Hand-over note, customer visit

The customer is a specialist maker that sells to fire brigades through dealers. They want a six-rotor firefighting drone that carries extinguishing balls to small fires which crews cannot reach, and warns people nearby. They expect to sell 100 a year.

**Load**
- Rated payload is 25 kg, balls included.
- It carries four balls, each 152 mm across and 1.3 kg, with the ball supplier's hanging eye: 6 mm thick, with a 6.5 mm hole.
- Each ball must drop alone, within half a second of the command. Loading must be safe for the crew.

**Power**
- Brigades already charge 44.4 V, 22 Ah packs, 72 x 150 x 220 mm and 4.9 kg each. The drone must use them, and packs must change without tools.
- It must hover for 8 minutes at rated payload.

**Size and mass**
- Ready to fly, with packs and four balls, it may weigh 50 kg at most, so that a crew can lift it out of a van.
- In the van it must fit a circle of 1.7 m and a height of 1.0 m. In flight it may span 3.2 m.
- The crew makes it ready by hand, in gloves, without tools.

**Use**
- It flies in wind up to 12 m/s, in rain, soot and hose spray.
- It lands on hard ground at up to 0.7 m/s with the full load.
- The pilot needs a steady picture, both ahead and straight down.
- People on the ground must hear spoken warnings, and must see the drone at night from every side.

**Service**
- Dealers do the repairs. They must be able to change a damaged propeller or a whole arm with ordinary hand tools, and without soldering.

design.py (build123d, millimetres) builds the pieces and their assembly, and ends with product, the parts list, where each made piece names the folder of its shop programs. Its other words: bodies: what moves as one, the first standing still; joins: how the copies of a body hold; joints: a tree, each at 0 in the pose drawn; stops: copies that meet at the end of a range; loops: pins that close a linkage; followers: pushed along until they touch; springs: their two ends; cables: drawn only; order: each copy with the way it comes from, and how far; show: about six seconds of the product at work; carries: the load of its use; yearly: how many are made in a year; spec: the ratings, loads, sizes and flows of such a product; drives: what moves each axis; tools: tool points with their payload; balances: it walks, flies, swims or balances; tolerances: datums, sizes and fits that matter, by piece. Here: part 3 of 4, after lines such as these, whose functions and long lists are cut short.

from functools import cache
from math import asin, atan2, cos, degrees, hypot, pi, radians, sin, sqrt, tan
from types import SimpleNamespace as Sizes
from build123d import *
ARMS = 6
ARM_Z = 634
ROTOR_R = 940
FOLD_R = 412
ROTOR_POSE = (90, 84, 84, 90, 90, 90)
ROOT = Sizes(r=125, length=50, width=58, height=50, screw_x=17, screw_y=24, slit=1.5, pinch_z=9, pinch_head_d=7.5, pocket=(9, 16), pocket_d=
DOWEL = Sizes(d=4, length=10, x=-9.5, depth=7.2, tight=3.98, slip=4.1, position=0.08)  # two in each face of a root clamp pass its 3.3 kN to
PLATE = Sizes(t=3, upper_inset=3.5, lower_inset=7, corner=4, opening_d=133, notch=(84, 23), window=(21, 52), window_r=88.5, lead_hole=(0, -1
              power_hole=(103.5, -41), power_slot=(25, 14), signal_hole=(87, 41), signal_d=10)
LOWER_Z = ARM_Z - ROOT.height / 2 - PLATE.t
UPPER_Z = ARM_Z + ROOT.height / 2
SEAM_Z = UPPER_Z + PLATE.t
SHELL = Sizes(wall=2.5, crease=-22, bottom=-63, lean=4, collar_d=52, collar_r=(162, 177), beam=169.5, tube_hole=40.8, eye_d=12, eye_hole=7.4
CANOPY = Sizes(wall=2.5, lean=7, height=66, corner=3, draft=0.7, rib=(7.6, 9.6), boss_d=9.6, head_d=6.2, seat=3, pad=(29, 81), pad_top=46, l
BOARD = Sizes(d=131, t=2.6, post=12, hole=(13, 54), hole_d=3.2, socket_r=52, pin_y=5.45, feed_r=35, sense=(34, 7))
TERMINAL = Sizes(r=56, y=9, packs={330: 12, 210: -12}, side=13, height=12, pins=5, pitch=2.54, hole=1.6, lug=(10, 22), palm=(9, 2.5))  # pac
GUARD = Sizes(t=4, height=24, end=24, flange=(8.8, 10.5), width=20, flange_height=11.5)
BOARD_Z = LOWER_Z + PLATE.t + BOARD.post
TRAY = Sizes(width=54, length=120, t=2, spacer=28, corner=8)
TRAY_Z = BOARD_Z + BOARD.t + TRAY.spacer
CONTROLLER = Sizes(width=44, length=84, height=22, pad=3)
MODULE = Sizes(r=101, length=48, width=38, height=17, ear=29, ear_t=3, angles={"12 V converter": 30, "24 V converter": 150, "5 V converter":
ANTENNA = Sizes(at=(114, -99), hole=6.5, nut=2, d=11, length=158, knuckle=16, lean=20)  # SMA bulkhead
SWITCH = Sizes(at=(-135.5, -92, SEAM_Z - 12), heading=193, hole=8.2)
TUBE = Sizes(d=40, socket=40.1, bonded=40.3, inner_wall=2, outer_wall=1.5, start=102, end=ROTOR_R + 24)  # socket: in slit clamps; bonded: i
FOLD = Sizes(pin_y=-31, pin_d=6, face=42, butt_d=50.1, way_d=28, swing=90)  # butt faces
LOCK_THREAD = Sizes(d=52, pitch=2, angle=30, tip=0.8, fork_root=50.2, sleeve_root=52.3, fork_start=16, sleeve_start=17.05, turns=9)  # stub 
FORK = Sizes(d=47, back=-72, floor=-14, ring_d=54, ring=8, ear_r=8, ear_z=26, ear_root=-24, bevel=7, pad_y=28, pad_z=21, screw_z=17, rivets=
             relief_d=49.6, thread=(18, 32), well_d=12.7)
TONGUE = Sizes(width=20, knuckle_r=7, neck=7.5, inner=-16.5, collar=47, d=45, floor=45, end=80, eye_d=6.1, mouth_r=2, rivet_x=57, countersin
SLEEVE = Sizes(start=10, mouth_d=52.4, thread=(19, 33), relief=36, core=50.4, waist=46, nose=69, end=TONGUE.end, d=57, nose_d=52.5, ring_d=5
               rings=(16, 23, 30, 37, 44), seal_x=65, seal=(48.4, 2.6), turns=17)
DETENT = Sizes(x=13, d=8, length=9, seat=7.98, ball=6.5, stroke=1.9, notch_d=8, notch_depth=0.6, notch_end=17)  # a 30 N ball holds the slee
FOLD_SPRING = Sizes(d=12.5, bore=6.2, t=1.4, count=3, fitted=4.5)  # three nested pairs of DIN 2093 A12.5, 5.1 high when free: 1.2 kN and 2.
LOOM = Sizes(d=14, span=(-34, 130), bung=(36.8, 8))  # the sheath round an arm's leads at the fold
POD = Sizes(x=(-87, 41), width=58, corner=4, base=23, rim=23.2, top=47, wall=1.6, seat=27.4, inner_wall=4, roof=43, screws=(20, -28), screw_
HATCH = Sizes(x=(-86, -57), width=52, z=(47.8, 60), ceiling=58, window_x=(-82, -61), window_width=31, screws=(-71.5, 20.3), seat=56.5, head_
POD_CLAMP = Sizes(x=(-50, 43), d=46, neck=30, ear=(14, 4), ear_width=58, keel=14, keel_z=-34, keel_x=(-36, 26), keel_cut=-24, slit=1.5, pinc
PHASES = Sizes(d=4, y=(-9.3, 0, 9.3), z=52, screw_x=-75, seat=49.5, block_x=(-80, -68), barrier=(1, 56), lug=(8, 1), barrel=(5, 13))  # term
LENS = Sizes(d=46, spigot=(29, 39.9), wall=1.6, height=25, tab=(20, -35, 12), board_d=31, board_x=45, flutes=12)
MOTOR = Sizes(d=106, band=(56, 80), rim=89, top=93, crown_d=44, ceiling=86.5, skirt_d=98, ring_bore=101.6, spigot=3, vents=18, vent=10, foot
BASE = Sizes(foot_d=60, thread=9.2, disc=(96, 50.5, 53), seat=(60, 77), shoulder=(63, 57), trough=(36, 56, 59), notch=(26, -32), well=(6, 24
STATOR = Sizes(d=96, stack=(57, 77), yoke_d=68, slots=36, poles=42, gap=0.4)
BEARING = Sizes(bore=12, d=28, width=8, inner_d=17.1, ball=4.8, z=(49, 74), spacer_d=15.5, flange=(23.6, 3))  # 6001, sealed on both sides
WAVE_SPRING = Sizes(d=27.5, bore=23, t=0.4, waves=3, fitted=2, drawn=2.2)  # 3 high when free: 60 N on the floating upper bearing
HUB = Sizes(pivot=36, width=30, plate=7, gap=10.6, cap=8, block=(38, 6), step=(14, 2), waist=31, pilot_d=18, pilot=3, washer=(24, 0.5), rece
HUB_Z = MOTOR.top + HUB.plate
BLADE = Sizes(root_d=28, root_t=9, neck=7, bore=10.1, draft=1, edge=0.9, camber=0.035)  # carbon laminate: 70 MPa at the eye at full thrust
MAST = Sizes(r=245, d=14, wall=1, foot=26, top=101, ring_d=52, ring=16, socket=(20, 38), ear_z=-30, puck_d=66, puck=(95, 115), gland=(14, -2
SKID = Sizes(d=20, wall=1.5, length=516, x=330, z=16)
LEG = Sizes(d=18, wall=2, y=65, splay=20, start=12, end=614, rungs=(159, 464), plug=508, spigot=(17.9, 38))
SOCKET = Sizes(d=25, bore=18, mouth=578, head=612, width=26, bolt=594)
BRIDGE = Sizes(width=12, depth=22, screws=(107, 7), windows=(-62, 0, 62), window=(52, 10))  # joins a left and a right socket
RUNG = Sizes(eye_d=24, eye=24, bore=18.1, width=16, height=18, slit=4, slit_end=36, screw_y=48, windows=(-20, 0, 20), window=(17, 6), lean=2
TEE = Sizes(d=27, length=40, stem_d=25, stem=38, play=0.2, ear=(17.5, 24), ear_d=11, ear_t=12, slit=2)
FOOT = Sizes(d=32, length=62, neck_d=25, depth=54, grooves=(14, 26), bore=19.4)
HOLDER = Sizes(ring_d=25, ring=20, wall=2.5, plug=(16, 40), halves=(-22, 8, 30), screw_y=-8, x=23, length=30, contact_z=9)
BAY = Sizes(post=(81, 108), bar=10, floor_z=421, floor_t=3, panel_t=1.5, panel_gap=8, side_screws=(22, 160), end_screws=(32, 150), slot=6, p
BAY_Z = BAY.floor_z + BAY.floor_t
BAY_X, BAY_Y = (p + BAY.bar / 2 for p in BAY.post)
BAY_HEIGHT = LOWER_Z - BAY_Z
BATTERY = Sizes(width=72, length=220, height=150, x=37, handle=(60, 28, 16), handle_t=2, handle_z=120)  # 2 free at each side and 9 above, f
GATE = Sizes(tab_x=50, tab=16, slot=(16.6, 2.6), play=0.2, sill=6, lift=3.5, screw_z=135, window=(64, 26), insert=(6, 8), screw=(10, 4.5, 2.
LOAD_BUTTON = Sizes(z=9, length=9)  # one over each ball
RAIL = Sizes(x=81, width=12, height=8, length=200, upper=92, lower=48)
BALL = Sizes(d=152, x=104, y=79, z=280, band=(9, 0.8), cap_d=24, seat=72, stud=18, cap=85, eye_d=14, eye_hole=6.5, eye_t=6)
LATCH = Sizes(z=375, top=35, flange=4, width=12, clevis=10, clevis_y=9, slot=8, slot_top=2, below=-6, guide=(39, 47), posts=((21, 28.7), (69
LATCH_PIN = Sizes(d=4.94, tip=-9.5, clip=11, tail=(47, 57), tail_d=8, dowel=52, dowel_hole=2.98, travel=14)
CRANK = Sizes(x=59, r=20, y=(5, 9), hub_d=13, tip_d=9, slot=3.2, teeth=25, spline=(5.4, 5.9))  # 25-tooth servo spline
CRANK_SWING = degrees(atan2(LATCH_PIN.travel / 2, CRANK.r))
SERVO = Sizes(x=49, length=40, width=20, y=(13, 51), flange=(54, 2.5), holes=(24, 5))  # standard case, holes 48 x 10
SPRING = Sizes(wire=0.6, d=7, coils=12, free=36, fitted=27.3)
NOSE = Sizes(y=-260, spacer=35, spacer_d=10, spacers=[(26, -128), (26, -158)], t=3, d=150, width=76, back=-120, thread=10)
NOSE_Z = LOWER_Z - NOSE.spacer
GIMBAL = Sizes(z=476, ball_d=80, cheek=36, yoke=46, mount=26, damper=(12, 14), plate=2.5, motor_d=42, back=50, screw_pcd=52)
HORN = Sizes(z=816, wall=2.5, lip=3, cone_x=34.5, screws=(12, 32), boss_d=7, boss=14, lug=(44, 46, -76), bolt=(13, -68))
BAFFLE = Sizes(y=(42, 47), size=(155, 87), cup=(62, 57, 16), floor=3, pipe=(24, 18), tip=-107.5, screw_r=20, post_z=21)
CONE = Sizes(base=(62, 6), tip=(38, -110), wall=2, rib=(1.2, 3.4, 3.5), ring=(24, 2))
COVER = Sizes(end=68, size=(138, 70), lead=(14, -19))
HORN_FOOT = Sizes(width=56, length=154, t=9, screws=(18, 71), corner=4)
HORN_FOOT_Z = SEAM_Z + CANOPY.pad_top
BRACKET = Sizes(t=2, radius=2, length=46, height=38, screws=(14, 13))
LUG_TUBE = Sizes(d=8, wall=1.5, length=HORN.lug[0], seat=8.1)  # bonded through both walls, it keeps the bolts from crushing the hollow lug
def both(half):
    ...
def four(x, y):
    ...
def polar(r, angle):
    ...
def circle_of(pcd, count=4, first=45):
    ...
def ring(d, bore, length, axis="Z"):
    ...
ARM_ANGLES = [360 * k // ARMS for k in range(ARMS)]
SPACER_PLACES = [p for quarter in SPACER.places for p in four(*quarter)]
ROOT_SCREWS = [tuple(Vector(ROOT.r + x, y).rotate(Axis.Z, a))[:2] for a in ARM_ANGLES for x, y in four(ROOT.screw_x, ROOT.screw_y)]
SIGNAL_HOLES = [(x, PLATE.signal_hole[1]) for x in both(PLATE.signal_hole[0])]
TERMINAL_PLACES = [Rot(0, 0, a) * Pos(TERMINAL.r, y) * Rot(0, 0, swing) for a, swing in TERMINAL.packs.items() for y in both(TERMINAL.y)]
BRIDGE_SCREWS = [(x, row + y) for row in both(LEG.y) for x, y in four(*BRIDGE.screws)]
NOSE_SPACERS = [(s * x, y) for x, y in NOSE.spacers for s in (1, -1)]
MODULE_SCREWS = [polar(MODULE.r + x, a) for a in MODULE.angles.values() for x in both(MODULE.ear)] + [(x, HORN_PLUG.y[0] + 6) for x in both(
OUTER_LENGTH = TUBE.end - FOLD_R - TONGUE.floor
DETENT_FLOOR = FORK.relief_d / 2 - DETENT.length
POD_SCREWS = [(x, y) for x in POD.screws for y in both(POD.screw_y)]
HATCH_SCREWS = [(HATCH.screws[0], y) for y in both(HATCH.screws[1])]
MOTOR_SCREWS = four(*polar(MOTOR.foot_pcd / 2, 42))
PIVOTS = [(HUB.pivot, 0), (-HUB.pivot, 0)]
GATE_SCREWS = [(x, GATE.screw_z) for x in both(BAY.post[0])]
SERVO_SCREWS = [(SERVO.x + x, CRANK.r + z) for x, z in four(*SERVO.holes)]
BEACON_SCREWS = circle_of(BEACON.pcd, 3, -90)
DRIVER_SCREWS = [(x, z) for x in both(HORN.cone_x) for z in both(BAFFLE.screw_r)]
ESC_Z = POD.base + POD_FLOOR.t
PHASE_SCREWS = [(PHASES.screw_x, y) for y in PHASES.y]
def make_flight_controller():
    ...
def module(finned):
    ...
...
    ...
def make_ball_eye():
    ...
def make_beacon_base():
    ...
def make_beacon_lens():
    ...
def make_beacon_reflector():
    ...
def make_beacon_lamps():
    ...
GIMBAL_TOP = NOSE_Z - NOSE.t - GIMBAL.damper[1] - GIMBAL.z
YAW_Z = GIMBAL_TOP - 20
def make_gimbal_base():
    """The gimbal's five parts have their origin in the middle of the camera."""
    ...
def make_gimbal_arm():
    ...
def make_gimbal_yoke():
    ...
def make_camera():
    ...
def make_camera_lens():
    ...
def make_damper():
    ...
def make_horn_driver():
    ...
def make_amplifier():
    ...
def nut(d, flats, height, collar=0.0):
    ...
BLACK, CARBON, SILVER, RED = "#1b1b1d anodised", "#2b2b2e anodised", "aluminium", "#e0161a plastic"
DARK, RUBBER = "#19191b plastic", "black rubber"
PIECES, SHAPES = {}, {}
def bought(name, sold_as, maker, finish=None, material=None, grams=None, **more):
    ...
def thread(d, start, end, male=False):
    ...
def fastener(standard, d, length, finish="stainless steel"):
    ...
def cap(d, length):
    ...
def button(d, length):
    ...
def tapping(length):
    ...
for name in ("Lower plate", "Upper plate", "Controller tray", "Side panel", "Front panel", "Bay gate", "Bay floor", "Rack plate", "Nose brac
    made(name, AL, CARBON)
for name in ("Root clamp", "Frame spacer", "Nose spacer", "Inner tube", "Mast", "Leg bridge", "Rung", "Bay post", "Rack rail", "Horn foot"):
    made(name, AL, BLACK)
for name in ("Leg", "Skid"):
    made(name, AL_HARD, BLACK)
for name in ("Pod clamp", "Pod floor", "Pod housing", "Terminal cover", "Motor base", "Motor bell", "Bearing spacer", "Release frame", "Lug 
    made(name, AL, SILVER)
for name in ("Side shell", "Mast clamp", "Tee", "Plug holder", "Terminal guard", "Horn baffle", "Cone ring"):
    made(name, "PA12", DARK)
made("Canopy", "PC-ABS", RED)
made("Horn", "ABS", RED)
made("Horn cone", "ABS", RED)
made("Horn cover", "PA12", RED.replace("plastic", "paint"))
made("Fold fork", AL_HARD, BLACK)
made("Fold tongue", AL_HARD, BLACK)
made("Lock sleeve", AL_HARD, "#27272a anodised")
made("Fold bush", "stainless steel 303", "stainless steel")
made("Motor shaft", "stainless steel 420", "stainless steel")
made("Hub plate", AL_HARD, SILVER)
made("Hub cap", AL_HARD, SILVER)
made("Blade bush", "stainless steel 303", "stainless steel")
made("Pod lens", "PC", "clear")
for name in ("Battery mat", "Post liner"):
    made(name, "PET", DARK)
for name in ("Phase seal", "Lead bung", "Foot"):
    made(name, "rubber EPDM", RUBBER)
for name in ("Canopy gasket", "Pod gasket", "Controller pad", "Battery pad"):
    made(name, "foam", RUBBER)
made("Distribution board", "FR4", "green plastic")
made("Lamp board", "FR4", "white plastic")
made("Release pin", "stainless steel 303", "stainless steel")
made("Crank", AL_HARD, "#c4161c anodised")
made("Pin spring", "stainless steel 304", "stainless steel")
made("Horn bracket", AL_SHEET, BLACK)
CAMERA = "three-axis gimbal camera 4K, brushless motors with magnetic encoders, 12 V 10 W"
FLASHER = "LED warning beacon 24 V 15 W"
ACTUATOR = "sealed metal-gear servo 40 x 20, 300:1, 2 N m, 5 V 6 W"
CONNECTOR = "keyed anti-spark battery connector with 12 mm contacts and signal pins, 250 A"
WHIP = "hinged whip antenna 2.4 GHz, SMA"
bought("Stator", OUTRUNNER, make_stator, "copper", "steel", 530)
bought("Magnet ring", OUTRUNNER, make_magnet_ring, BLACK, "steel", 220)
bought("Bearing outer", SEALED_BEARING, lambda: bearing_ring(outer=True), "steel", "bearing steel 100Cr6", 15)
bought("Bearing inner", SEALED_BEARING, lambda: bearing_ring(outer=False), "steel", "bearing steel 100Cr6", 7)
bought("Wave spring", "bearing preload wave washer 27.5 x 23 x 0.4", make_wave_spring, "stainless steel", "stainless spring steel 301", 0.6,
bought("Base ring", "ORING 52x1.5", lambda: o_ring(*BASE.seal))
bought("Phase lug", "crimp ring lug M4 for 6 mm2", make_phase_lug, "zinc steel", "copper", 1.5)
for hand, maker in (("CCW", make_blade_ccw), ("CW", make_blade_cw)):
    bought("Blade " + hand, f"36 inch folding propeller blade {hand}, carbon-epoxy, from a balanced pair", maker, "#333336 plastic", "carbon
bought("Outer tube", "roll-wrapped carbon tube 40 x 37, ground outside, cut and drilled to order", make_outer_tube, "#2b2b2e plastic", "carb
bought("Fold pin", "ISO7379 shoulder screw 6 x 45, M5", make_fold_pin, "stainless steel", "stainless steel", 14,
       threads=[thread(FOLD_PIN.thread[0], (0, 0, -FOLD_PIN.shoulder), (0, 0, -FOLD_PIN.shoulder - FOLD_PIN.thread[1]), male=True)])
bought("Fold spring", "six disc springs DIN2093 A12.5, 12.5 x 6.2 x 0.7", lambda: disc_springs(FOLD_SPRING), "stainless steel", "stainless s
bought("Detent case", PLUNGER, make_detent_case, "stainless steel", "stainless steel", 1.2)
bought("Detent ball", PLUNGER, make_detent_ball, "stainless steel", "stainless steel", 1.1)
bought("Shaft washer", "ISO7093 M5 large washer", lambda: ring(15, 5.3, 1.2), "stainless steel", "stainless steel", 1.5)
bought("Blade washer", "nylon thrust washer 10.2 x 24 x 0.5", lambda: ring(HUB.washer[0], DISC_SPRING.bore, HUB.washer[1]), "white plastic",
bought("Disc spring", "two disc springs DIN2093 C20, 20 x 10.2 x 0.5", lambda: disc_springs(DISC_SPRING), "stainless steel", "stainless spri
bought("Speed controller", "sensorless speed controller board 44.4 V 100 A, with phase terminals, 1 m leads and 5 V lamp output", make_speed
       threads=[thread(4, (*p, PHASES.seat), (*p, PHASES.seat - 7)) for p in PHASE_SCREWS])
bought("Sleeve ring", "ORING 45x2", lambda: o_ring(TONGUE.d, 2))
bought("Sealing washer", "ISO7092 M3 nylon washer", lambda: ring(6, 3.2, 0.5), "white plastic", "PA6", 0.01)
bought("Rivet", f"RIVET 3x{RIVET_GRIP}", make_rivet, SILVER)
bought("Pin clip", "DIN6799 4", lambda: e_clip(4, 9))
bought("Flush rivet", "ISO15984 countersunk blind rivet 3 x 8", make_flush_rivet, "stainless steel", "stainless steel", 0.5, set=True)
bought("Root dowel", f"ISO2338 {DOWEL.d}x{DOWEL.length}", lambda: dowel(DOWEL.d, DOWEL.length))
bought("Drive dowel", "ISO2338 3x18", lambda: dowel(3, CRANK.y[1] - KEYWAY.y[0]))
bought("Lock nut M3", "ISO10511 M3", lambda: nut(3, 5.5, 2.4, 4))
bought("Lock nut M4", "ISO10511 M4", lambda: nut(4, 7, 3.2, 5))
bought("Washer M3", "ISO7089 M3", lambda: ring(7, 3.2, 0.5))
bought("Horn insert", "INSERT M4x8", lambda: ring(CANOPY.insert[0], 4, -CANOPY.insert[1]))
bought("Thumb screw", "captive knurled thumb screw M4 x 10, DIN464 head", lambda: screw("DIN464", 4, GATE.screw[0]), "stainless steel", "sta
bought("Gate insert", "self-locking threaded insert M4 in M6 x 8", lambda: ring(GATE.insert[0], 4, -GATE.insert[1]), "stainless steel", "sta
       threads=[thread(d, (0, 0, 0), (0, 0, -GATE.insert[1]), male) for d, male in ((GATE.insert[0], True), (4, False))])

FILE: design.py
for name, length in (("Board post", BOARD.post), ("Tray post", TRAY.spacer)):
    bought(name, f"nylon standoff M3 x {length}, male-female", lambda length=length: standoff(length), DARK, "PA6", 1, threads=[thread(3, (0, 0, 0), (0, 0, -6), male=True), thread(3, (0, 0, length), (0, 0, length - 7))])
bought("Motor plug", "XT90PW keyed socket and plug, 45 A, 90 A briefly", make_motor_plug, "yellow plastic", "PA6", 16)
bought("Power terminal", "M6 board terminal 250 A, 25 pins, with 25 mm2 cable lug", make_terminal, "zinc steel", "brass", 30)
bought("Flight controller", "flight controller with gyros, accelerometers and barometer, 5 V 3 W", make_flight_controller, "#e2761b plastic", "ABS", 75)
bought("5 V converter", "twin DC-DC converter 44.4 V to 5 V, 2 x 5 A", lambda: module(True), SILVER, "aluminium", 55)
bought("12 V converter", "DC-DC converter 44.4 V to 12 V, 5 A", lambda: module(True), SILVER, "aluminium", 55)
bought("24 V converter", "DC-DC converter 44.4 V to 24 V, 6 A", lambda: module(True), SILVER, "aluminium", 55)
bought("Radio", "control and video radio, air unit, 12 V 8 W", lambda: module(False), BLACK, "aluminium", 70)
bought("Horn plug", "keyed four-way connector with screw ears, 24 V 6 A", make_horn_plug, DARK, "PA6", 8)
bought("Arming switch", "arming push switch M8 x 0.75 with lamp, 5 V", lambda: push_switch(12), "#3a3a3d paint", "aluminium", 4, threads=[thread(8, (0, 0, 0), (-12, 0, 0), male=True)])
bought("Load button", "sealed push button M8 x 0.75, 5 V", lambda: push_switch(LOAD_BUTTON.length), DARK, "aluminium", 3, threads=[thread(8, (0, 0, 0), (-LOAD_BUTTON.length, 0, 0), male=True)])
bought("Switch nut", "panel nut M8 x 0.75", lambda: nut(8, 10, 2), "zinc steel", "brass", 0.6, threads=[thread(8, (0, 0, 0), (0, 0, 2))])
bought("Antenna socket", "SMA bulkhead socket", make_antenna_socket, "brass", "brass", 4, threads=[thread(6.35, (0, 0, 0), (0, 0, -9), male=True)])
bought("Antenna nut", "SMA bulkhead nut 1/4-36", lambda: nut(6.35, 8, ANTENNA.nut), "brass", "brass", 0.4, threads=[thread(6.35, (0, 0, 0), (0, 0, ANTENNA.nut))])
bought("Antenna base", WHIP, make_antenna_base, DARK, "ABS", 6, threads=[thread(6.35, (0, 0, 0), (0, 0, -8))])
bought("Antenna whip", WHIP, make_antenna_whip, DARK, "ABS", 14)
bought("Satellite receiver", "GNSS receiver and compass puck, 5 V 1 W", make_satellite_receiver, "white plastic", "ASA", 50)
bought("Cable tie", "nylon cable tie 4 x 200", lambda: cable_tie(TUBE.d, 4), "white plastic", "PA6", 1, flexible=True)
bought("Mast tie", "nylon cable tie 2.5 x 100", lambda: cable_tie(MAST.d, 2.5), "white plastic", "PA6", 0.3, flexible=True)
bought("Lead grommet", "rubber grommet 20 x 3", lambda: grommet(PLATE.lead_hole_d, PLATE.lead_hole_d, 1.2), RUBBER, "rubber EPDM", 1)
bought("Horn grommet", "sealing grommet 10 x 3 for a 4 mm cable", lambda: grommet(CANOPY.lead_d, CANOPY.lead_d, 3), RUBBER, "rubber EPDM", 0.6)
bought("Power grommet", "oval rubber grommet 25 x 14 x 3", lambda: grommet(*PLATE.power_slot, 1.5), RUBBER, "rubber EPDM", 1.5)
bought("Signal grommet", "rubber grommet 10 x 3", lambda: grommet(PLATE.signal_d, PLATE.signal_d, 1.2), RUBBER, "rubber EPDM", 0.4)
bought("Battery strip", "self-adhesive D-section foam strip 12 x 10, clad in slippery polyethylene film", make_battery_strip, RUBBER, "foam", 2)
bought("Battery", "lithium polymer battery pack 12S 44.4 V 22 Ah 15C, with protection, fuse, thermistor, CAN current gauge and pull handle", make_battery, "#141416 plastic", "ABS", 4900)
bought("Battery socket", CONNECTOR, lambda: connector_half(True), DARK, "PA6", 45, threads=[thread(3, *[(HOLDER.plug[0] / 2 - x, HOLDER.screw_y, 0) for x in (0, 7)])])
bought("Battery plug", CONNECTOR, lambda: connector_half(False), DARK, "PA6", 40)
bought("Servo", ACTUATOR, make_servo, DARK, "aluminium", 60)
bought("Servo output", ACTUATOR, make_servo_output, "steel", "steel", 5, threads=[thread(3, (0, 0, 3.8), (0, 0, -5))])
bought("Ball", "dry-powder extinguishing ball 152, M10 socket", make_ball, "#ff5a0a plastic", "PS", 1290, threads=[thread(10, (0, 0, BALL.seat), (0, 0, BALL.seat - BALL.stud - 3))])
bought("Ball eye", "screw-in hanging eye M10 for extinguishing balls", make_ball_eye, "#d8181c plastic", "PA6", 10, threads=[thread(10, (0, 0, BALL.seat), (0, 0, BALL.seat - BALL.stud), male=True)])
bought("Beacon base", FLASHER, make_beacon_base, DARK, "ABS", 170, threads=[thread(4, (*p, 0), (*p, 9)) for p in BEACON_SCREWS])
bought("Beacon lens", FLASHER, make_beacon_lens, "clear", "PC", 120)
bought("Beacon reflector", FLASHER, make_beacon_reflector, "#e6e6ea paint", "PC", 60)
bought("Beacon lamps", FLASHER, make_beacon_lamps, "#ff9a1e plastic", "FR4", 40)
bought("Gimbal base", CAMERA, make_gimbal_base, DARK, "aluminium", 95)
bought("Gimbal arm", CAMERA, make_gimbal_arm, DARK, "aluminium", 95)
bought("Gimbal yoke", CAMERA, make_gimbal_yoke, DARK, "aluminium", 80)
bought("Camera", CAMERA, make_camera, DARK, "ABS", 175)
bought("Camera lens", CAMERA, make_camera_lens, "#3c3f58 paint", "glass", 5)
bought("Horn driver", "neodymium compression driver 8 ohm 50 W", make_horn_driver, "zinc steel", "steel", 280,
       threads=[thread(3, (0, BAFFLE.cup[2] + BAFFLE.floor, z), (0, BAFFLE.cup[2] + BAFFLE.floor + 7, z)) for z in both(BAFFLE.screw_r)])
bought("Amplifier", "class D amplifier module 24 V, two channels", make_amplifier, "green plastic", "FR4", 45)
bought("Cone washer", "ISO7093 M3 large washer", lambda: ring(9, 3.2, 0.8), "stainless steel", "stainless steel", 0.4)
bought("Damper", "rubber mount 12 x 14, M3 stud and M3 socket", make_damper, RUBBER, "rubber NR", 3,
       threads=[thread(3, (0, 0, GIMBAL.damper[1]), (0, 0, GIMBAL.damper[1] + NOSE.t), male=True), thread(3, (0, 0, 0), (0, 0, 5))])


@cache
def shape(name):
    return SHAPES[name]()


# ======================================================================== Places, joints and order of assembly

PLACES, BODIES = {}, {"frame": []}
JOINS, JOINTS, STOPS, LOOPS, SPRINGS, FOLLOWERS, DRIVES, CABLES = [], [], [], [], [], [], [], []
UP, DOWN, EAST, WEST, AFT, FORE = (0, 0, 1), (0, 0, -1), (1, 0, 0), (-1, 0, 0), (0, 1, 0), (0, -1, 0)


def facing(point, way):
    """A place whose z axis points that way."""
    return Plane(origin=point, z_dir=way).location


def at_height(points, z):
    return [(x, y, z) for x, y in points]


class Bench:
    """Puts copies in place in the coordinates of one unit, on one body, and keeps the order of its steps."""

    def __init__(self, origin=Location(), body="frame", steps=None):
        self.origin, self.body, self.steps = origin, body, [] if steps is None else steps

    def moved(self, by=Location(), body=None):
        return Bench(self.origin * by, body or self.body, self.steps)

    def aside(self, by=Location(), body=None):
        return Bench(self.origin * by, body or self.body)

    def point(self, *p):
        return [round(v, 4) for v in (self.origin * Pos(*p)).position]

    def way(self, v):
        return [round(c, 6) for c in ((self.origin * Pos(*v)).position - self.origin.position).normalized()]

    def place(self, piece, where=Location()):
        PLACES.setdefault(piece, []).append(self.origin * where)
        copy = f"{piece}-{len(PLACES[piece])}"
        BODIES.setdefault(self.body, []).append(copy)
        return copy

    def step(self, copies, way=None, travel=60, **more):
        self.steps.append({"put": copies, **({"from": self.way(way), "travel": travel} if way else {}), **more})
        return copies

    def put(self, piece, where=Location(), way=None, travel=60, **more):
        return self.step([self.place(piece, where)], way, travel, **more)[0]

    def drive(self, piece, points, way, travel=None):
        """Screws, nuts or pins, which come from the way that their heads face."""
        length = piece.rpartition("x")[2]
        travel = travel or (float(length) + 3 if length[0].isdigit() else 12)
        return self.step([self.place(piece, facing(p, way)) for p in points], way, travel)

    def fit(self, name, unit, way=None, travel=60, **more):
        self.steps.append({"group": name, "steps": unit.steps})
        self.step(["@" + name], way, travel, **more)

    def path(self, *moves):
        """Straight moves of (way, length), from a piece's place outward."""
        return [[round(c * length, 4) for c in self.way(way)] for way, length in moves]

    def joint(self, name, kind, moves, at, axis, **more):
        JOINTS.append({"name": name, "type": kind, "on": self.body, "moves": moves, "at": self.point(*at), "axis": self.way(axis), **more})


def join(how, first, *others):
    JOINS.extend([first, other, how] for other in others)


def locked(tapped, screws):
    join("glue", tapped, *screws)  # medium thread-locker, which a key undoes; all other screws in tapped metal get it too, unlisted


def build_centre(frame):
    floor = LOWER_Z + PLATE.t
    frame.put("Lower plate", Pos(0, 0, LOWER_Z))
    frame.step([frame.place("Power grommet", Pos(x, PLATE.power_hole[1], LOWER_Z) * Rot(0, 0, 90)) for x in both(PLATE.power_hole[0])], UP, 10)
    frame.drive("Signal grommet", at_height(SIGNAL_HOLES, LOWER_Z), UP)
    frame.put("Lead grommet", Pos(*PLATE.lead_hole, LOWER_Z), UP, 10)
    frame.drive("Frame spacer", at_height(SPACER_PLACES, floor), UP)
    frame.drive(fastener("ISO10642", 3, 10), at_height(SPACER_PLACES, LOWER_Z), DOWN)
    frame.step([frame.place("Bay post", Pos(x, y, BAY_Z)) for x, y in four(*BAY.post)], DOWN, 20)
    frame.drive(cap(4, 12), at_height(four(*BAY.post), floor), UP)
    frame.drive("Nose spacer", at_height(NOSE_SPACERS, LOWER_Z), DOWN)
    frame.drive(cap(4, 12), at_height(NOSE_SPACERS, floor), UP)
    for y in both(LEG.y):
        join("glue", frame.put("Leg bridge", Pos(0, y, LOWER_Z), DOWN, 20), frame.put("Battery strip", Pos(0, y, LOWER_Z - BRIDGE.depth), DOWN, 10))
    frame.drive(button(4, 10), at_height(BRIDGE_SCREWS, floor), UP)
    for n, place in enumerate(ARM_PLACES, 1):
        root = frame.aside(place * Pos(ROOT.r, 0, 0))
        clamp = root.put("Root clamp")
        for way in (UP, DOWN):
            join("press", clamp, *root.drive("Root dowel", [(DOWEL.x, y, way[2] * (ROOT.height / 2 - DOWEL.depth)) for y in both(ROOT.screw_y)], way))
        frame.fit(f"root {n}", root, UP, 12)
    frame.drive(button(4, 10), at_height(ROOT_SCREWS, LOWER_Z), DOWN)  # these and the pinch screws get their torque once the upper plate lies on all twelve dowels
    for piece, way in (("Antenna socket", UP), ("Antenna nut", DOWN)):
        frame.drive(piece, [(x, ANTENNA.at[1], LOWER_Z) for x in both(ANTENNA.at[0])], way, 15)
    shell = frame.aside()
    shell.put("Side shell", Pos(0, 0, SEAM_Z))
    wall = shell.moved(Pos(SWITCH.at) * Rot(0, 0, SWITCH.heading))
    wall.put("Arming switch", way=EAST, travel=20)
    wall.drive("Switch nut", [(-SHELL.wall, 0, 0)], WEST)
    frame.fit("shell", shell, UP, 80)

def build_motor(motor, n):
    rotor = motor.moved(Rot(0, 0, ROTOR_POSE[n - 1]), f"rotor {n}")
    base = motor.put("Motor base")
    inner = []
    for z, way in zip(BEARING.z, (DOWN, UP)):
        outer_ring, inner_ring = motor.step([motor.place("Bearing outer", Pos(0, 0, z)), rotor.place("Bearing inner", Pos(0, 0, z))], way, 20)
        inner.append(inner_ring)
        if way == DOWN:  # the lower bearing takes the thrust
            join("press", outer_ring, base)
            rotor.put("Bearing spacer", Pos(0, 0, z + BEARING.width), UP, 35)
            motor.put("Wave spring", Pos(0, 0, BEARING.z[1] - WAVE_SPRING.fitted), UP, 20)
    stator = motor.put("Stator", way=UP, travel=35)
    join("glue", stator, base)
    bell = rotor.aside()
    cover = bell.put("Motor bell")
    magnets = bell.put("Magnet ring", way=DOWN, travel=15)
    shaft = bell.put("Motor shaft", way=UP, travel=55)
    join("glue", magnets, cover)
    join("press", shaft, cover, *inner)
    motor.fit(f"bell {n}", bell, UP, 45)
    seat = BEARING.z[0] - 1.2
    rotor.put("Shaft washer", Pos(0, 0, seat), DOWN, 10)
    locked(shaft, rotor.drive(cap(5, 10), [(0, 0, seat)], DOWN))
    motor.put("Base ring", Pos(0, 0, POD.top + BASE.groove[1] / 2), DOWN, 10)
    motor.joint(f"rotor {n}", "hinge", rotor.body, (0, 0, BEARING.z[1]), UP)
    # Hovering with the rated load takes 4.1 N m, or 4.4 with four balls besides. At 0.095 N m an ampere, 84 A gives 8 N m and 200 N. The speed is that without load.
    DRIVES.append({"joint": f"rotor {n}", "by": [stator, magnets], "rated": 5, "peak": 8, "speed": 4400 * 6})


def build_pod(pod, n):
    motor = pod.aside()
    build_motor(motor, n)
    pod.put("Pod housing")
    pod.fit(f"motor {n}", motor, UP, 30)
    pod.drive(button(4, 12), at_height(MOTOR_SCREWS, POD.roof), DOWN, 36)
    pod.put("Pod gasket", Pos(0, 0, ESC_Z), DOWN, 10)
    driver = pod.aside()
    join("glue", driver.put("Pod floor"), driver.put("Speed controller", way=UP, travel=10))
    pod.fit(f"driver {n}", driver, DOWN, 40)
    clamp = pod.put("Pod clamp", way=DOWN, travel=10)
    pod.drive(cap(4, 16), at_height(POD_SCREWS, POD.base - POD_CLAMP.ear[1]), DOWN, 60)
    pod.put("Phase seal", way=UP, travel=20)
    pod.step([pod.place("Phase lug", Pos(p)) for p in at_height(PHASE_SCREWS, PHASES.seat)], UP, 15)
    pod.drive(button(4, 6), at_height(PHASE_SCREWS, PHASES.seat + PHASES.lug[1]), UP, 15)
    pod.put("Terminal cover", way=UP, travel=20)
    pod.drive("Sealing washer", at_height(HATCH_SCREWS, HATCH.seat), UP)
    pod.drive(cap(3, 14), at_height(HATCH_SCREWS, HATCH.seat + 0.5), UP)
    return clamp


def stowed(n):
    """Sleeve drawn back and blades laid along the arm."""
    return {f"lock {n}": 360 * SLEEVE.turns, f"blade {n}a": 90, f"blade {n}b": -90}


def build_arm(arm, n):
    """One arm with its fold and pod, on a bench whose x axis runs along it."""
    fold, swinging = arm.moved(Pos(FOLD_R, 0, 0)), f"arm {n}"
    fork = fold.put("Fold fork")
    seat = facing((DETENT.x, DETENT_FLOOR, 0), AFT)
    case, ball = fold.step([fold.place("Detent case", seat), fold.moved(body=f"detent {n}").place("Detent ball", seat)], AFT, 20)
    join("press", case, fork)
    stub = fold.aside()
    inner = stub.put("Inner tube", Pos(TUBE.start - FOLD_R, 0, 0))
    join("press", stub.put("Lead bung", facing((FORK.floor, 0, 0), WEST), EAST, 15), inner)
    fold.fit(f"inner arm {n}", stub, WEST, 70)
    join("glue", inner, fork)
    for way in (UP, AFT, DOWN, FORE):
        fold.drive("Rivet", [Vector(x, 0, 0) + Vector(way) * (FORK.d / 2) for x in FORK.rivets], way)
    fold.drive(button(3, 6), [(FORK.ring / 2, FORK.pad_y, z) for z in both(FORK.screw_z)], AFT)

    outer = fold.aside(body=swinging)
    tongue = outer.put("Fold tongue")
    tube = outer.put("Outer tube", Pos(TONGUE.floor, 0, 0), EAST)
    join("glue", tube, tongue)
    for way in (AFT, FORE):
        outer.drive("Flush rivet", [(TONGUE.rivet_x, way[1] * TONGUE.d / 2, 0)], way)
    fold.fit(f"outer arm {n}", outer, EAST, 45)
    shoe = fold.put("Fold bush", Pos(0, FOLD.pin_y, TONGUE.width / 2), UP, 25)
    fold.put("Fold spring", Pos(0, FOLD.pin_y, FORK.ear_z - FOLD_SPRING.fitted), UP, 15)
    locked(fork, [fold.put("Fold pin", Pos(0, FOLD.pin_y, FORK.ear_z), UP)])

    outer = fold.moved(body=swinging)
    lock = outer.aside(body=f"sleeve {n}")
    sleeve = lock.put("Lock sleeve")
    lock.put("Sleeve ring", facing((SLEEVE.seal_x, 0, 0), EAST), WEST, 65)
    way_in = outer.path((EAST, FOLD.face - SLEEVE.thread[0]), (EAST, OUTER_LENGTH + 20))
    outer.fit(f"lock {n}", lock, path=way_in, lead=LOCK_THREAD.pitch, at=outer.point(FOLD.face, 0, 0), aside={ball: outer.path((FORE, DETENT.stroke))[0]})
    end = outer.moved(Pos(ROTOR_R - FOLD_R, 0, 0))
    pod = end.aside()
    join("clamp", build_pod(pod, n), tube)
    end.fit(f"pod {n}", pod, EAST, 120)
    for way in (AFT, FORE):
        end.drive(fastener("ISO4026", 4, 4), [(POD_CLAMP.set_x, way[1] * (POD_CLAMP.d / 2 - 0.2), 0)], way)
    end.drive(button(4, 14), [(x, POD_CLAMP.keel / 2, POD_CLAMP.pinch_z) for x in POD_CLAMP.pinch_x], AFT)
    lamp = end.aside()
    join("glue", lamp.put("Pod lens"), lamp.put("Lamp board", Pos(LENS.board_x - 1.6, 0, 0) * Rot(0, 90, 0), WEST, 25))
    end.fit(f"lamp {n}", lamp, EAST, 25)
    for way in (AFT, FORE):
        end.drive(button(3, 6), [(POD_CLAMP.lens_x, way[1] * POD_CLAMP.d / 2, 0)], way)

    fold.joint(f"fold {n}", "hinge", swinging, (0, FOLD.pin_y, 0), DOWN, range=[0, FOLD.swing], after=stowed(n), holds_by=[shoe, tongue])
    outer.joint(f"lock {n}", "screw", lock.body, (FOLD.face, 0, 0), EAST, range=[0, 360 * SLEEVE.turns], pitch=LOCK_THREAD.pitch, comes_out=True)
    STOPS.extend({"joint": f"fold {n}", "at": angle, "between": [tongue, fork]} for angle in (0, FOLD.swing))
    STOPS.append({"joint": f"lock {n}", "at": 0, "between": [sleeve, tongue]})
    fold.joint(f"detent {n}", "slide", f"detent {n}", (DETENT.x, DETENT_FLOOR + DETENT_BALL_Z, 0), AFT, range=[-DETENT.stroke, 0])
    FOLLOWERS.append({"joint": f"detent {n}", "between": [ball, sleeve], "toward": 1})
    return inner


def build_mast(arm, tube):
    foot = arm.moved(Pos(MAST.r, 0, 0))
    clamp = foot.put("Mast clamp", way=WEST, travel=170)
    foot.drive(button(3, 20), [(0, 6, MAST.ear_z)], AFT)
    foot.drive("Lock nut M3", [(0, -6, MAST.ear_z)], FORE)
    join("clamp", clamp, tube)
    mast = foot.put("Mast", Pos(0, 0, MAST.foot), UP, 20)
    join("glue", mast, clamp, foot.put("Satellite receiver", way=UP, travel=15))
    for z in MAST.ties:
        join("tie", foot.put("Mast tie", Pos(0, 0, z) * Rot(0, -90, 0), in_place="tied"), mast)


def fit_arms(frame):
    for n, place in enumerate(ARM_PLACES, 1):
        root, arm = frame.moved(place), frame.aside(place)
        tube = build_arm(arm, n)
        if n == ARMS:
            build_mast(arm, tube)
        root.fit(f"whole arm {n}", arm, EAST, 90)
        root.drive(fastener("ISO4026", 5, 6), [(ROOT.r, 0, ROOT.height / 2 - 0.5)], UP)
        root.drive(cap(4, 20), [(ROOT.r, ROOT.screw_y, ROOT.pinch_z)], UP, 40)
        join("clamp", f"Root clamp-{n}", tube)
    join("tie", root.put("Cable tie", Pos(SHELL.collar_r[1] + 6, 0, 0) * Rot(-55, 0, 0), in_place="tied"), tube)


def fit_avionics(frame):
    holes, top = four(*BOARD.hole), BOARD_Z + BOARD.t
    frame.drive("Board post", at_height(holes, BOARD_Z - BOARD.post), UP, 65)
    power = frame.aside()
    board = power.put("Distribution board", Pos(0, 0, BOARD_Z))
    plugs = [power.place("Motor plug", Rot(0, 0, a) * Pos(BOARD.socket_r, 0, top)) for a in ARM_ANGLES]
    join("glue", board, *power.step([power.place("Terminal guard", Rot(0, 0, a) * Pos(TERMINAL.r, 0, top) * Rot(0, 0, swing)) for a, swing in TERMINAL.packs.items()], UP, 10))
    terminals = [power.place("Power terminal", Pos(0, 0, top) * place) for place in TERMINAL_PLACES]
    join("solder", board, *power.step(plugs + terminals, UP, 30))
    frame.fit("power board", power, UP, 60)
    frame.drive("Tray post", at_height(holes, top), UP, 50)
    tray = frame.put("Controller tray", Pos(0, 0, TRAY_Z), UP, 20)
    frame.drive(button(3, 8), at_height(holes, TRAY_Z + TRAY.t), UP, 20)
    pad = frame.put("Controller pad", Pos(0, 0, TRAY_Z + TRAY.t), UP, 20)
    join("glue", pad, tray, frame.put("Flight controller", Pos(0, 0, TRAY_Z + TRAY.t + CONTROLLER.pad), UP, 20))
    deck = frame.aside()
    upper = deck.put("Upper plate", Pos(0, 0, UPPER_Z))
    deck.put("Lead grommet", Pos(*PLATE.lead_hole, UPPER_Z), UP, 10)
    deck.step([deck.place(piece, Rot(0, 0, a) * Pos(MODULE.r, 0, SEAM_Z)) for piece, a in MODULE.angles.items()], UP, 10)
    deck.put("Horn plug", Pos(0, 0, SEAM_Z), UP, 10)
    deck.drive(button(3, 6), at_height(MODULE_SCREWS, SEAM_Z + MODULE.ear_t), UP, 25)
    frame.fit("deck", deck, UP, 40)
    frame.drive(button(4, 10), at_height(ROOT_SCREWS, SEAM_Z), UP)
    join("glue", frame.put("Canopy gasket", Pos(0, 0, SEAM_Z), UP, 30), upper)


def fit_landing_gear(frame):
    for n, side in enumerate(GEAR_SIDES, 1):
        gear, under = frame.aside(side), frame.moved(side)
        skid = gear.put("Skid", Pos(0, -SKID.length / 2, 0))
        legs = []
        for way in (FORE, AFT):
            y = way[1] * LEG.y
            tee = gear.put("Tee", Pos(0, y, 0), way, SKID.length / 2)
            legs.append(gear.put("Leg", Pos(0, y, LEG.start), UP, 40))
            join("clamp", tee, skid, legs[-1])
            ears = [(y + h, TEE.ear[1]) for h in both(TEE.ear[0] - 3)]
            gear.drive(button(3, 20), [(TEE.ear_t / 2, *p) for p in ears], EAST, 25)
            gear.drive("Lock nut M3", [(-TEE.ear_t / 2, *p) for p in ears], WEST)
            tip = way[1] * (SKID.length / 2 + FOOT.length - FOOT.depth)
            join("press", gear.put("Foot", facing((0, tip, 0), (0, -way[1], 0)), way), skid)
        for z in LEG.rungs:
            join("clamp", gear.put("Rung", Pos(0, 0, z), UP, LEG.end - z + 20), *legs)
            gear.drive(button(3, 16), [(RUNG.width / 2, y, z) for y in both(RUNG.screw_y)], EAST)
        holder = gear.moved(PLUG_PLACES[n - 1])
        join("clamp", gear.put("Plug holder", PLUG_PLACES[n - 1], UP, 140), legs[n == 1])
        ear_x = -HOLDER.ring_d / 2 - 4
        holder.drive(button(3, 20), [(ear_x, 6, 0)], AFT)
        holder.drive("Lock nut M3", [(ear_x, -6, 0)], FORE)
        holder.step([holder.place(half, Pos(HOLDER.x, 0, 0)) for half in ("Battery socket", "Battery plug")], AFT, 45)
        holder.drive(button(3, 8), [(HOLDER.x + HOLDER.plug[0] / 2 + HOLDER.wall, HOLDER.screw_y, 0)], EAST)
        under.fit(f"landing gear {n}", gear, DOWN, 50)
        for way in (FORE, AFT):
            under.drive(button(4, 35), [(0, way[1] * (LEG.y + SOCKET.d / 2), SOCKET.bolt)], way)
            under.drive("Lock nut M4", [(0, way[1] * (LEG.y - SOCKET.d / 2), SOCKET.bolt)], (0, -way[1], 0))


def build_release(unit, n):
    body = unit.put("Release frame")
    pin, crank = unit.moved(body=f"pin {n}"), unit.moved(Pos(CRANK.x, CRANK.y[1], CRANK.r) * Rot(90, 0, 0) * Rot(0, 0, -90 - CRANK_SWING), f"crank {n}")
    case, output = unit.step([unit.place("Servo"), crank.place("Servo output")], AFT, 25)
    unit.drive(button(3, 10), [(x, LATCH.post_y[1] + SERVO.flange[1], z) for x, z in SERVO_SCREWS], AFT, 40)
    t = CRANK.y[1] - CRANK.y[0]
    crank.put("Crank", path=unit.path((FORE, t + 1), (DOWN, 40)))
    crank.put("Washer M3", Pos(0, 0, t), UP, 15)
    crank.drive(button(3, 8), [(0, 0, t + 0.5)], UP, 20)
    spring = unit.put("Pin spring", facing((LATCH.guide[0], 0, 0), WEST), DOWN, 15)
    unit.moved(body=f"ball {n}").put("Ball eye", Pos(0, 0, BALL.z - LATCH.z), DOWN, 20)  # the crew lifts eye and ball together into the opened latch
    shank = pin.put("Release pin", way=EAST, travel=90)
    pin.put("Pin clip", Pos(LATCH_PIN.clip, 0, 0) * Rot(0, 90, 0) * Rot(0, 0, 180), DOWN, 15)
    join("press", pin.put("Drive dowel", facing((LATCH_PIN.dowel, CRANK.y[1], 0), FORE), FORE, 20), shank)
    unit.joint(f"release {n}", "hinge", crank.body, (CRANK.x, SERVO.y[0], CRANK.r), FORE, range=[0, RELEASE_ANGLE])
    unit.joint(f"pin {n}", "slide", pin.body, (0, 0, 0), EAST, range=[0, LATCH_PIN.travel])
    LOOPS.append({"between": [crank.body, pin.body], "type": "slot", "at": unit.point(LATCH_PIN.dowel, sum(CRANK.y) / 2, 0), "axis": unit.way(AFT), "along": crank.way(EAST)})
    STOPS.append({"joint": f"pin {n}", "at": 0, "between": [shank, body]})
    SPRINGS.append({"copy": spring, "from": ["frame", unit.point(LATCH.guide[0], 0, 0)], "to": [pin.body, unit.point(LATCH.guide[0] - SPRING.fitted, 0, 0)]})
    DRIVES.append({"joint": f"release {n}", "by": [case, output], "rated": 0.7, "peak": 2, "speed": 300})


def fit_bay_and_rack(frame):
    rail_z = BAY.floor_z - RAIL.height
    for n, (x, y) in enumerate(four(BAY.post[0] - BAY.bar / 2, BAY.post[1]), 1):
        inward = WEST if x > 0 else EAST
        join("glue", frame.put("Post liner", Pos(x, y, BAY_Z + 2 * BAY.mat + BATTERY.height / 2) * Rot(0, 90 * inward[0], 0), inward, 10), f"Bay post-{n}")
    for turn in (90, -90):
        wall = frame.moved(Rot(0, 0, turn) * Pos(0, -BAY_X, BAY_Z) * Rot(90, 0, 0))
        wall.put("Side panel", way=FORE, travel=BAY_HEIGHT)
        wall.drive(button(3, 8), [(x, z, BAY.panel_t) for x in both(BAY.post[1]) for z in BAY.side_screws], UP)
        wall.step([wall.place("Load button", Pos(x, LOAD_BUTTON.z, BAY.panel_t) * Rot(0, -90, 0)) for x in both(BALL.y)], UP, 15)
        wall.drive("Switch nut", [(x, LOAD_BUTTON.z, 0) for x in both(BALL.y)], DOWN)
    front = fit_end_panel(frame, "Front panel", 0, (UP, 6))
    front.drive(button(3, 8), [(x, z, BAY.panel_t) for x in both(BAY.post[0]) for z in BAY.end_screws], UP)
    frame.drive("Gate insert", [(x, BAY_Y, BAY_Z + z) for x, z in GATE_SCREWS], AFT)
    floor = frame.aside()
    deck = floor.put("Bay floor", Pos(0, 0, BAY.floor_z))
    floor.step([floor.place("Rack rail", Pos(x, 0, rail_z)) for x in both(RAIL.x)], DOWN, 20)
    floor.drive(button(4, 10), at_height(four(RAIL.x, RAIL.upper), BAY_Z), UP)
    join("glue", deck, floor.put("Battery mat", Pos(0, 0, BAY_Z), UP, 10))
    frame.fit("floor", floor, DOWN, 30)
    frame.drive(button(4, 12), at_height(four(*BAY.post), BAY.floor_z), DOWN)
    rack = frame.aside()
    rack.put("Rack plate", Pos(0, 0, rail_z - PLATE.t))
    for n, place in enumerate(LATCH_PLACES, 1):
        unit = rack.aside(place)
        build_release(unit, n)
        rack.fit(f"release {n}", unit, DOWN, 20)
        rack.moved(place).drive(button(4, 10), [(x, 0, LATCH.top + PLATE.t) for x in LATCH.screws], UP)
    frame.fit("rack", rack, DOWN, 60)
    frame.drive(button(4, 10), at_height(four(RAIL.x, RAIL.lower), rail_z - PLATE.t), DOWN, 50)


def fit_end_panel(frame, piece, turn, *moves):
    wall = frame.moved(Rot(0, 0, turn) * Pos(0, -BAY_Y, BAY_Z) * Rot(90, 0, 0))
    panel = wall.aside()
    join("glue", panel.put(piece), panel.put("Battery pad", Pos(0, (BAY_HEIGHT - BAY.panel_gap) / 2, -BAY.pad), DOWN, 10))
    wall.fit(piece.lower(), panel, path=wall.path(*moves))
    return wall


def fit_nose(frame):
    nose = frame.aside(Pos(0, NOSE.y, NOSE_Z))
    nose.put("Nose bracket", Pos(0, 0, -NOSE.t))
    nose.step([nose.place("Beacon " + part, Rot(0, 0, 22.5 * (part in ("reflector", "lamps")))) for part in ("base", "lens", "reflector", "lamps")], UP, 20)
    nose.drive(button(4, 10), at_height(BEACON_SCREWS, -NOSE.t), DOWN)
    mounts = four(GIMBAL.mount, GIMBAL.mount)
    base = nose.moved(Pos(0, 0, GIMBAL.z - NOSE_Z))
    base.step([base.place("Damper", Pos(x, y, GIMBAL_TOP)) for x, y in mounts], DOWN, 10)
    yaw, roll, pitch = (base.moved(body=name) for name in ("gimbal arm", "gimbal yoke", "camera"))
    parts = base.step([base.place("Gimbal base"), yaw.place("Gimbal arm"), roll.place("Gimbal yoke"), pitch.place("Camera"), pitch.place("Camera lens")], DOWN, 20)
    base.drive(button(3, 6), at_height(mounts, GIMBAL_TOP - GIMBAL.plate), DOWN)
    base.joint("camera yaw", "hinge", yaw.body, (0, 0, YAW_Z), UP, range=[-150, 150])
    yaw.joint("camera roll", "hinge", roll.body, (0, GIMBAL.back, 0), FORE, range=[-45, 45])
    roll.joint("camera pitch", "hinge", pitch.body, (0, 0, 0), WEST, range=[-110, 60])
    for k, axis in enumerate(("yaw", "roll", "pitch")):
        DRIVES.append({"joint": "camera " + axis, "by": parts[k:k + 2], "rated": 0.1, "peak": 0.2, "speed": 180})
    frame.fit("nose", nose, FORE, 90)
    frame.drive(button(4, 12), at_height(NOSE_SPACERS, NOSE_Z - NOSE.t), DOWN)
    for x, lean in zip(both(ANTENNA.at[0]), (ANTENNA.lean, 0)):
        foot = frame.moved(Pos(x, ANTENNA.at[1], LOWER_Z - ANTENNA.nut))
        foot.step([foot.place("Antenna base"), foot.place("Antenna whip", Pos(0, 0, -ANTENNA.knuckle) * Rot(0, lean, 0))], DOWN, 12)


def fit_canopy_and_horn(frame):
    """Canopy and horn are built and wired on the bench, and go on and off as one by the canopy's eight screws."""
    lid = frame.aside()
    canopy = lid.put("Canopy", Pos(0, 0, SEAM_Z))
    lid.put("Horn grommet", Pos(*CANOPY.lead_hole, SEAM_Z + CANOPY.lead_top - PLATE.t), UP, 10)
    join("press", canopy, *lid.drive("Horn insert", at_height(four(*HORN_FOOT.screws), HORN_FOOT_Z), UP))
    seat = HORN_FOOT_Z + HORN_FOOT.t
    lid.put("Horn foot", Pos(0, 0, HORN_FOOT_Z), UP, 20)  # it bears on the inserts, so no plastic takes the screws' preload
    lid.drive(cap(4, 16), at_height(four(*HORN_FOOT.screws), seat), UP)
    lid.put("Horn bracket", Pos(0, 0, seat), UP, 20)
    lid.drive(button(4, 10), at_height(four(*BRACKET.screws), seat + BRACKET.t), UP, 50)
    top = lid.moved(Pos(0, 0, HORN.z))
    horn = top.aside()
    horn.put("Horn baffle")
    horn.step([horn.place("Horn driver", Pos(x, 0, 0)) for x in both(HORN.cone_x)], AFT, 40)
    horn.drive(button(3, 8), [(x, BAFFLE.cup[2], z) for x, z in DRIVER_SCREWS], FORE)
    horn.step([horn.place("Horn cone", Pos(x, 0, 0)) for x in both(HORN.cone_x)], FORE, 130)
    horn.drive("Cone ring", [(x, CONE.tip[1], 0) for x in both(HORN.cone_x)], FORE)
    horn.drive("Cone washer", [(x, CONE.tip[1] - CONE.ring[1], 0) for x in both(HORN.cone_x)], FORE)
    horn.drive(tapping(16), [(x, CONE.tip[1] - CONE.ring[1] - 0.8, 0) for x in both(HORN.cone_x)], FORE)
    horn.put("Amplifier", way=AFT, travel=10)
    horn.drive(tapping(9.5), [(0, BAFFLE.y[1] + 5.6, z) for z in both(BAFFLE.post_z)], AFT, 22)
    flare = horn.put("Horn", way=FORE, travel=180)
    join("glue", flare, *horn.step([horn.place("Lug tube", Pos(-LUG_TUBE.length / 2, y, HORN.bolt[1])) for y in both(HORN.bolt[0])], EAST, 50))
    back = horn.aside()
    back.put("Horn cover")
    back.put("Horn grommet", facing((COVER.lead[0], COVER.end - PLATE.t, COVER.lead[1]), AFT), AFT, 10)
    horn.fit("horn back", back, AFT, 30)
    horn.drive(tapping(19), [(x, BAFFLE.y[1] + 3, z) for x, z in four(*HORN.screws)], AFT, 40)
    top.fit("loudspeaker", horn, UP, 40)
    cheek = HORN.lug[0] / 2 + BRACKET.t
    top.drive(cap(4, 55), [(cheek, y, HORN.bolt[1]) for y in both(HORN.bolt[0])], EAST)
    top.drive("Lock nut M4", [(-cheek, y, HORN.bolt[1]) for y in both(HORN.bolt[0])], WEST)
    frame.fit("lid", lid, UP, 60)
    frame.drive("Sealing washer", at_height(SPACER_PLACES, SEAM_Z + CANOPY.seat), UP, 50)
    frame.drive(cap(3, 12), at_height(SPACER_PLACES, SEAM_Z + CANOPY.seat + 0.5), UP, 50)


def fit_propellers(frame):
    """Each is built and balanced aside, and goes on and off whole by four screws."""
    corner = (HUB.pivot - HUB.block[0] / 2, HUB.width / 2)
    swing = round(180 - degrees(atan2(corner[1], corner[0]) + asin(BLADE.root_d / 2 / hypot(*corner))), 1)
    root_z = HUB_Z + HUB.washer[1] + BLADE.root_t / 2
    for n, place in enumerate(ARM_PLACES, 1):
        bell = frame.moved(place * Pos(ROTOR_R, 0, 0) * Rot(0, 0, ROTOR_POSE[n - 1]), f"rotor {n}")
        hub = bell.aside()
        plate = hub.put("Hub plate", Pos(0, 0, MOTOR.top))
        bushes = hub.step([hub.place("Blade bush", Pos(p)) for p in at_height(PIVOTS, MOTOR.top)], DOWN, 25)
        join("press", plate, *bushes)
        hub.drive("Blade washer", at_height(PIVOTS, HUB_Z), UP, 20)
        roots = [hub.moved(Rot(0, 0, turn) * Pos(HUB.pivot, 0, root_z), f"blade {n}{side}") for turn, side in ((0, "a"), (180, "b"))]
        blades = [root.put("Blade CCW" if n % 2 else "Blade CW", way=UP, travel=20) for root in roots]
        washers = hub.drive("Blade washer", at_height(PIVOTS, root_z + BLADE.root_t / 2), UP)
        hub.drive("Disc spring", at_height(PIVOTS, root_z + BLADE.root_t / 2 + HUB.washer[1]), UP)
        top = hub.put("Hub cap", Pos(0, 0, HUB_Z + HUB.gap), UP, 15)
        screws = hub.drive(button(5, 12), at_height(PIVOTS, HUB_Z + HUB.gap + HUB.cap), UP)
        for root, blade, washer, post, retainer, (x, y) in zip(roots, blades, washers, bushes, screws, PIVOTS):
            locked(post, [retainer])
            hub.joint(root.body, "hinge", root.body, (x, y, root_z), UP, range=[-swing, swing], holds_by=[washer, blade])
            STOPS.extend({"joint": root.body, "at": angle, "between": [blade, top]} for angle in both(swing))
        bell.fit(f"propeller {n}", hub, UP, 15)
        locked(f"Motor bell-{n}", bell.drive(cap(4, 12), at_height(circle_of(MOTOR.hub_pcd), HUB_Z), UP, 35))


def load(frame):
    batteries = frame.step([frame.place("Battery", Pos(x, 0, BAY_Z + BAY.mat)) for x in both(BATTERY.x)], AFT, 300)
    gate = fit_end_panel(frame, "Bay gate", 180, (AFT, GATE.lift), (UP, GATE.sill + 2), (FORE, GATE.lift), (UP, 80))
    gate.drive("Thumb screw", at_height(GATE_SCREWS, BAY.panel_t), UP)  # they come with the gate
    for battery in batteries:
        join("rests", battery, "Battery mat-1")  # foam also presses on its top and on both ends; with the gate off, 25 N draws it
    for n, place in enumerate(LATCH_PLACES, 1):
        latch, ball = frame.moved(place), frame.moved(place * Pos(0, 0, BALL.z - LATCH.z), f"ball {n}")
        ball.put("Ball", way=DOWN, travel=40)
        latch.joint(f"drop {n}", "slide", ball.body, (0, 0, 0), DOWN, range=[0, DROP], after={f"release {n}": RELEASE_ANGLE}, comes_out=True, holds_by="load")


ARM_PLACES = [Rot(0, 0, a) * Pos(0, 0, ARM_Z) for a in ARM_ANGLES]
GEAR_SIDES = [Rot(0, 0, turn) * Pos(SKID.x, 0, SKID.z) * Rot(0, -LEG.splay, 0) for turn in (0, 180)]
PLUG_PLACES = [Pos(0, LEG.y, LEG.plug), Pos(0, -LEG.y, LEG.plug) * Rot(180, 0, 0)]  # on each rear leg; the plug pulls out aft
LATCH_PLACES = [Pos(x, y, LATCH.z) * Rot(0, 0, 180 * (x > 0)) for y in both(BALL.y) for x in both(BALL.x)]
RELEASE_ANGLE = round(2 * CRANK_SWING - 0.05, 1)
DROP = 195

FRAME = Bench()
for stage in (build_centre, fit_arms, fit_avionics, fit_bay_and_rack, fit_landing_gear, fit_nose, fit_canopy_and_horn, fit_propellers, load):
    stage(FRAME)

# ======================================================================== Harness

PLUS, MINUS, SIGNAL = "red plastic", "black rubber", "grey plastic"
BEND = 3.3  # bend radius, in diameters
SLACK = Sizes(start=175, step=11, r=12, turns=3)  # a loose coil in each outer tube; folding draws 55 of its 80 mm


def lead(d, finish, *stretches):
    """A cable through corners, which are rounded. A stretch is a bench followed by points on it."""
    corners = [(bench.body, Vector(bench.point(*p))) for bench, *points in stretches for p in points]
    ways = [(b - a).normalized() for (_, a), (_, b) in zip(corners, corners[1:])]
    through = [(*corners[0], ways[0])]
    for (body, corner), before, after in zip(corners[1:], ways, ways[1:]):
        reach = BEND * d * tan(radians(before.get_angle(after)) / 2)
        through += [(body, corner - before * max(reach, d), before), (body, corner + after * max(reach, d), after)] if reach > 0.01 else [(body, corner, after)]
    through.append((*corners[-1], ways[-1]))
    CABLES.append({"d": d, "finish": finish, "through": [[body, [round(v, 2) for v in p], [round(v, 4) for v in way]] for body, p, way in through]})


PORT_X, PORT_Z = CONTROLLER.width / 2 + 2, TRAY_Z + TRAY.t + CONTROLLER.pad + 13  # the flight controller's sockets
DECK_Z = SEAM_Z + 10.5  # the converters' sockets
BOARD_TOP = BOARD_Z + BOARD.t
LOFT_Z = BOARD_TOP + GUARD.height + 3  # thin leads cross over the packs' terminals here


def at_module(name, r, y, z=DECK_Z):
    return tuple(Vector(r, y, z).rotate(Axis.Z, MODULE.angles[name]))


def wire_arms():
    for n, (place, angle) in enumerate(zip(ARM_PLACES, ARM_ANGLES), 1):
        root, arm, pod = Bench(place), Bench(place, f"arm {n}"), Bench(place * Pos(ROTOR_R, 0, 0), f"arm {n}")
        way_x, plug_z, (held, free) = POD_CLAMP.way[0], BOARD_TOP + 4 - ARM_Z, (FOLD_R + x for x in LOOM.span)

        def outward(y, z):
            start = 90 if y == 0 else -30 if y > 0 else 210
            slack = [(FOLD_R + SLACK.start + SLACK.step * k, *polar(SLACK.r, start + 60 * k)) for k in range(6 * SLACK.turns + 1)]
            return (root, (held - 10, y / 2, z / 2)), (arm, (free + 10, y / 2, z / 2), *slack), (pod, (-60, y, z), (way_x, y, z), (way_x, y, ESC_Z - 2))

        for y, finish in zip(both(BOARD.pin_y), (PLUS, MINUS)):
            lead(5.5, finish, (root, (BOARD.socket_r + 38, y, plug_z), (ROOT.r, y, plug_z), (ROOT.r + 50, y, -3)), *outward(y, -3))
        side, port_y = (1 if cos(radians(angle)) > 0 else -1), 40 * sin(radians(angle)) if angle % 180 else -5
        lead(2.5, SIGNAL, (FRAME, (side * PORT_X, port_y, PORT_Z), (side * 38, port_y, PORT_Z), (side * 38, port_y, LOFT_Z)), (root, (70, 0, LOFT_Z - ARM_Z), (94, 0, 7)), *outward(0, 7))
        # A springy nylon sheath, shrunk onto all three and held by the bung, slides in the tongue; it pushes them back into the tube as the arm opens
        lead(LOOM.d, DARK, (root, (held, 0, 0)), (arm, (free, 0, 0)))
        lead(1.5, SIGNAL, (pod, (way_x + 4, 0, ESC_Z - 2), (way_x + 4, 0, 9), (LENS.board_x - 1.6, 0, 9)))
        for y in PHASES.y:
            lead(PHASES.d, MINUS, (pod, (PHASES.screw_x + PHASES.barrel[1], y, PHASES.z), (4 - STATOR.d / 2, y, PHASES.z), (-STATOR.yoke_d / 2 - 3, y, STATOR.stack[0] - 3)))


def wire_supply():
    (hole_x, hole_y), (signal_x, signal_y), (d, lug) = PLATE.power_hole, PLATE.signal_hole, TERMINAL.lug
    front, rear, pack_end, low = LEG.y + HOLDER.halves[0], LEG.y + HOLDER.halves[2], BATTERY.length / 2, BAY_Z + BAY.lead_z
    for s, side, seat, terminals in zip((1, -1), GEAR_SIDES, PLUG_PLACES, (TERMINAL_PLACES[:2], TERMINAL_PLACES[:1:-1])):
        plug = Bench(side * seat * Pos(HOLDER.x, 0, 0))

        def to_controller(x, port_y):
            return (s * x, signal_y, LOWER_Z - 20), (s * x, signal_y, LOFT_Z), (s * 44, port_y, LOFT_Z), (s * 44, port_y, PORT_Z), (s * PORT_X, port_y, PORT_Z)

        for k, terminal in zip((1, -1), terminals):
            x, _, z = plug.point(0, 0, HOLDER.contact_z * k * s)
            up_x, pack_z = s * (hole_x - 5.3 * k), low + HOLDER.contact_z * k
            lead(d, MINUS, (FRAME, (s * 62, pack_end, pack_z), (s * 62, pack_end + 38, pack_z), (x, pack_end + 38, z), (x, rear, z)))
            lead(d, MINUS, (FRAME, (x, front, z), (x, front - 26, z), (up_x, hole_y, LOWER_Z - 30 + 5 * k), (up_x, hole_y, BOARD_TOP + LUG_Z)), (Bench(terminal), (lug, 0, BOARD_TOP + LUG_Z)))
        x, _, z = plug.point(0, 0, 0)
        lead(2, MINUS, (FRAME, (s * 62, pack_end, low), (s * 62, pack_end + 30, low), (x, pack_end + 30, z), (x, rear, z)))
        lead(2, MINUS, (FRAME, (x, front, z), (x, front - 16, z), *to_controller(signal_x + 2.3, 14)))
        button_x, button_z = s * (BAY_X - 5), BAY_Z + LOAD_BUTTON.z + 4
        for y, port_y in zip(both(BALL.y), (25, 28)):
            lead(1.5, MINUS, (FRAME, (button_x, y, button_z), (button_x, y, button_z + 15), *to_controller(signal_x - 2.5, port_y)))
    for name in ("5 V converter", "12 V converter", "24 V converter"):
        lead(3.5, PLUS, (FRAME, at_module(name, BOARD.feed_r, 0, BOARD_TOP), at_module(name, BOARD.feed_r, 0), at_module(name, MODULE_FACE, 0)))


def wire_avionics():
    flank = MODULE.width / 2
    for y, port_y in ((-8, -15), (-12, -11)):
        lead(2.5, PLUS, (FRAME, at_module("5 V converter", MODULE_FACE, y), (-44, port_y, PORT_Z), (-PORT_X, port_y, PORT_Z)))
    lead(2.5, SIGNAL, (FRAME, (*BOARD.sense, BOARD_TOP), (*BOARD.sense, PORT_Z), (PORT_X, BOARD.sense[1], PORT_Z)))
    lead(2.5, SIGNAL, (FRAME, at_module("Radio", MODULE_FACE, 11), (44, -13, PORT_Z), (PORT_X, -13, PORT_Z)))
    lead(3, PLUS, (FRAME, at_module("12 V converter", 90, -flank), (100, 0, DECK_Z), at_module("Radio", 90, flank)))
    for s, y in ((1, 4), (-1, -2)):
        x, end_y, z = s * ANTENNA.at[0], ANTENNA.at[1], LOFT_Z
        across = [(-62, -43, z)] if s < 0 else []
        lead(2, MINUS, (FRAME, at_module("Radio", MODULE_FACE, y), at_module("Radio", 54, y), at_module("Radio", 54, y, z), *across, (x, end_y, z), (x, end_y, LOWER_Z + PLATE.t + 8)))
    switch = Bench(Pos(SWITCH.at) * Rot(0, 0, SWITCH.heading))
    lead(2, SIGNAL, (switch, (-12, 0, 0), (-24, 0, 0)), (FRAME, (-90, -64, LOFT_Z), (-50, -25, LOFT_Z), (-50, -25, PORT_Z - 2), (-PORT_X, -25, PORT_Z - 2)))
    mast, x, y, z = Bench(ARM_PLACES[-1]), MAST.r + MAST.gland[0], MAST.gland[1], MAST.puck[0]
    lead(3, MINUS, (mast, (x, y, z - 2), (x, y, z - 10), (MAST.r - 4, -10, z - 26), (MAST.r - 16, 0, 26), (212, SHELL.lead_y - 10, 10), (194, SHELL.lead_y, 0), (100, SHELL.lead_y, 0), (72, 26, LOFT_Z - ARM_Z)),
         (FRAME, (50, -24, LOFT_Z - 1), (50, -24, PORT_Z), (PORT_X, -24, PORT_Z)))
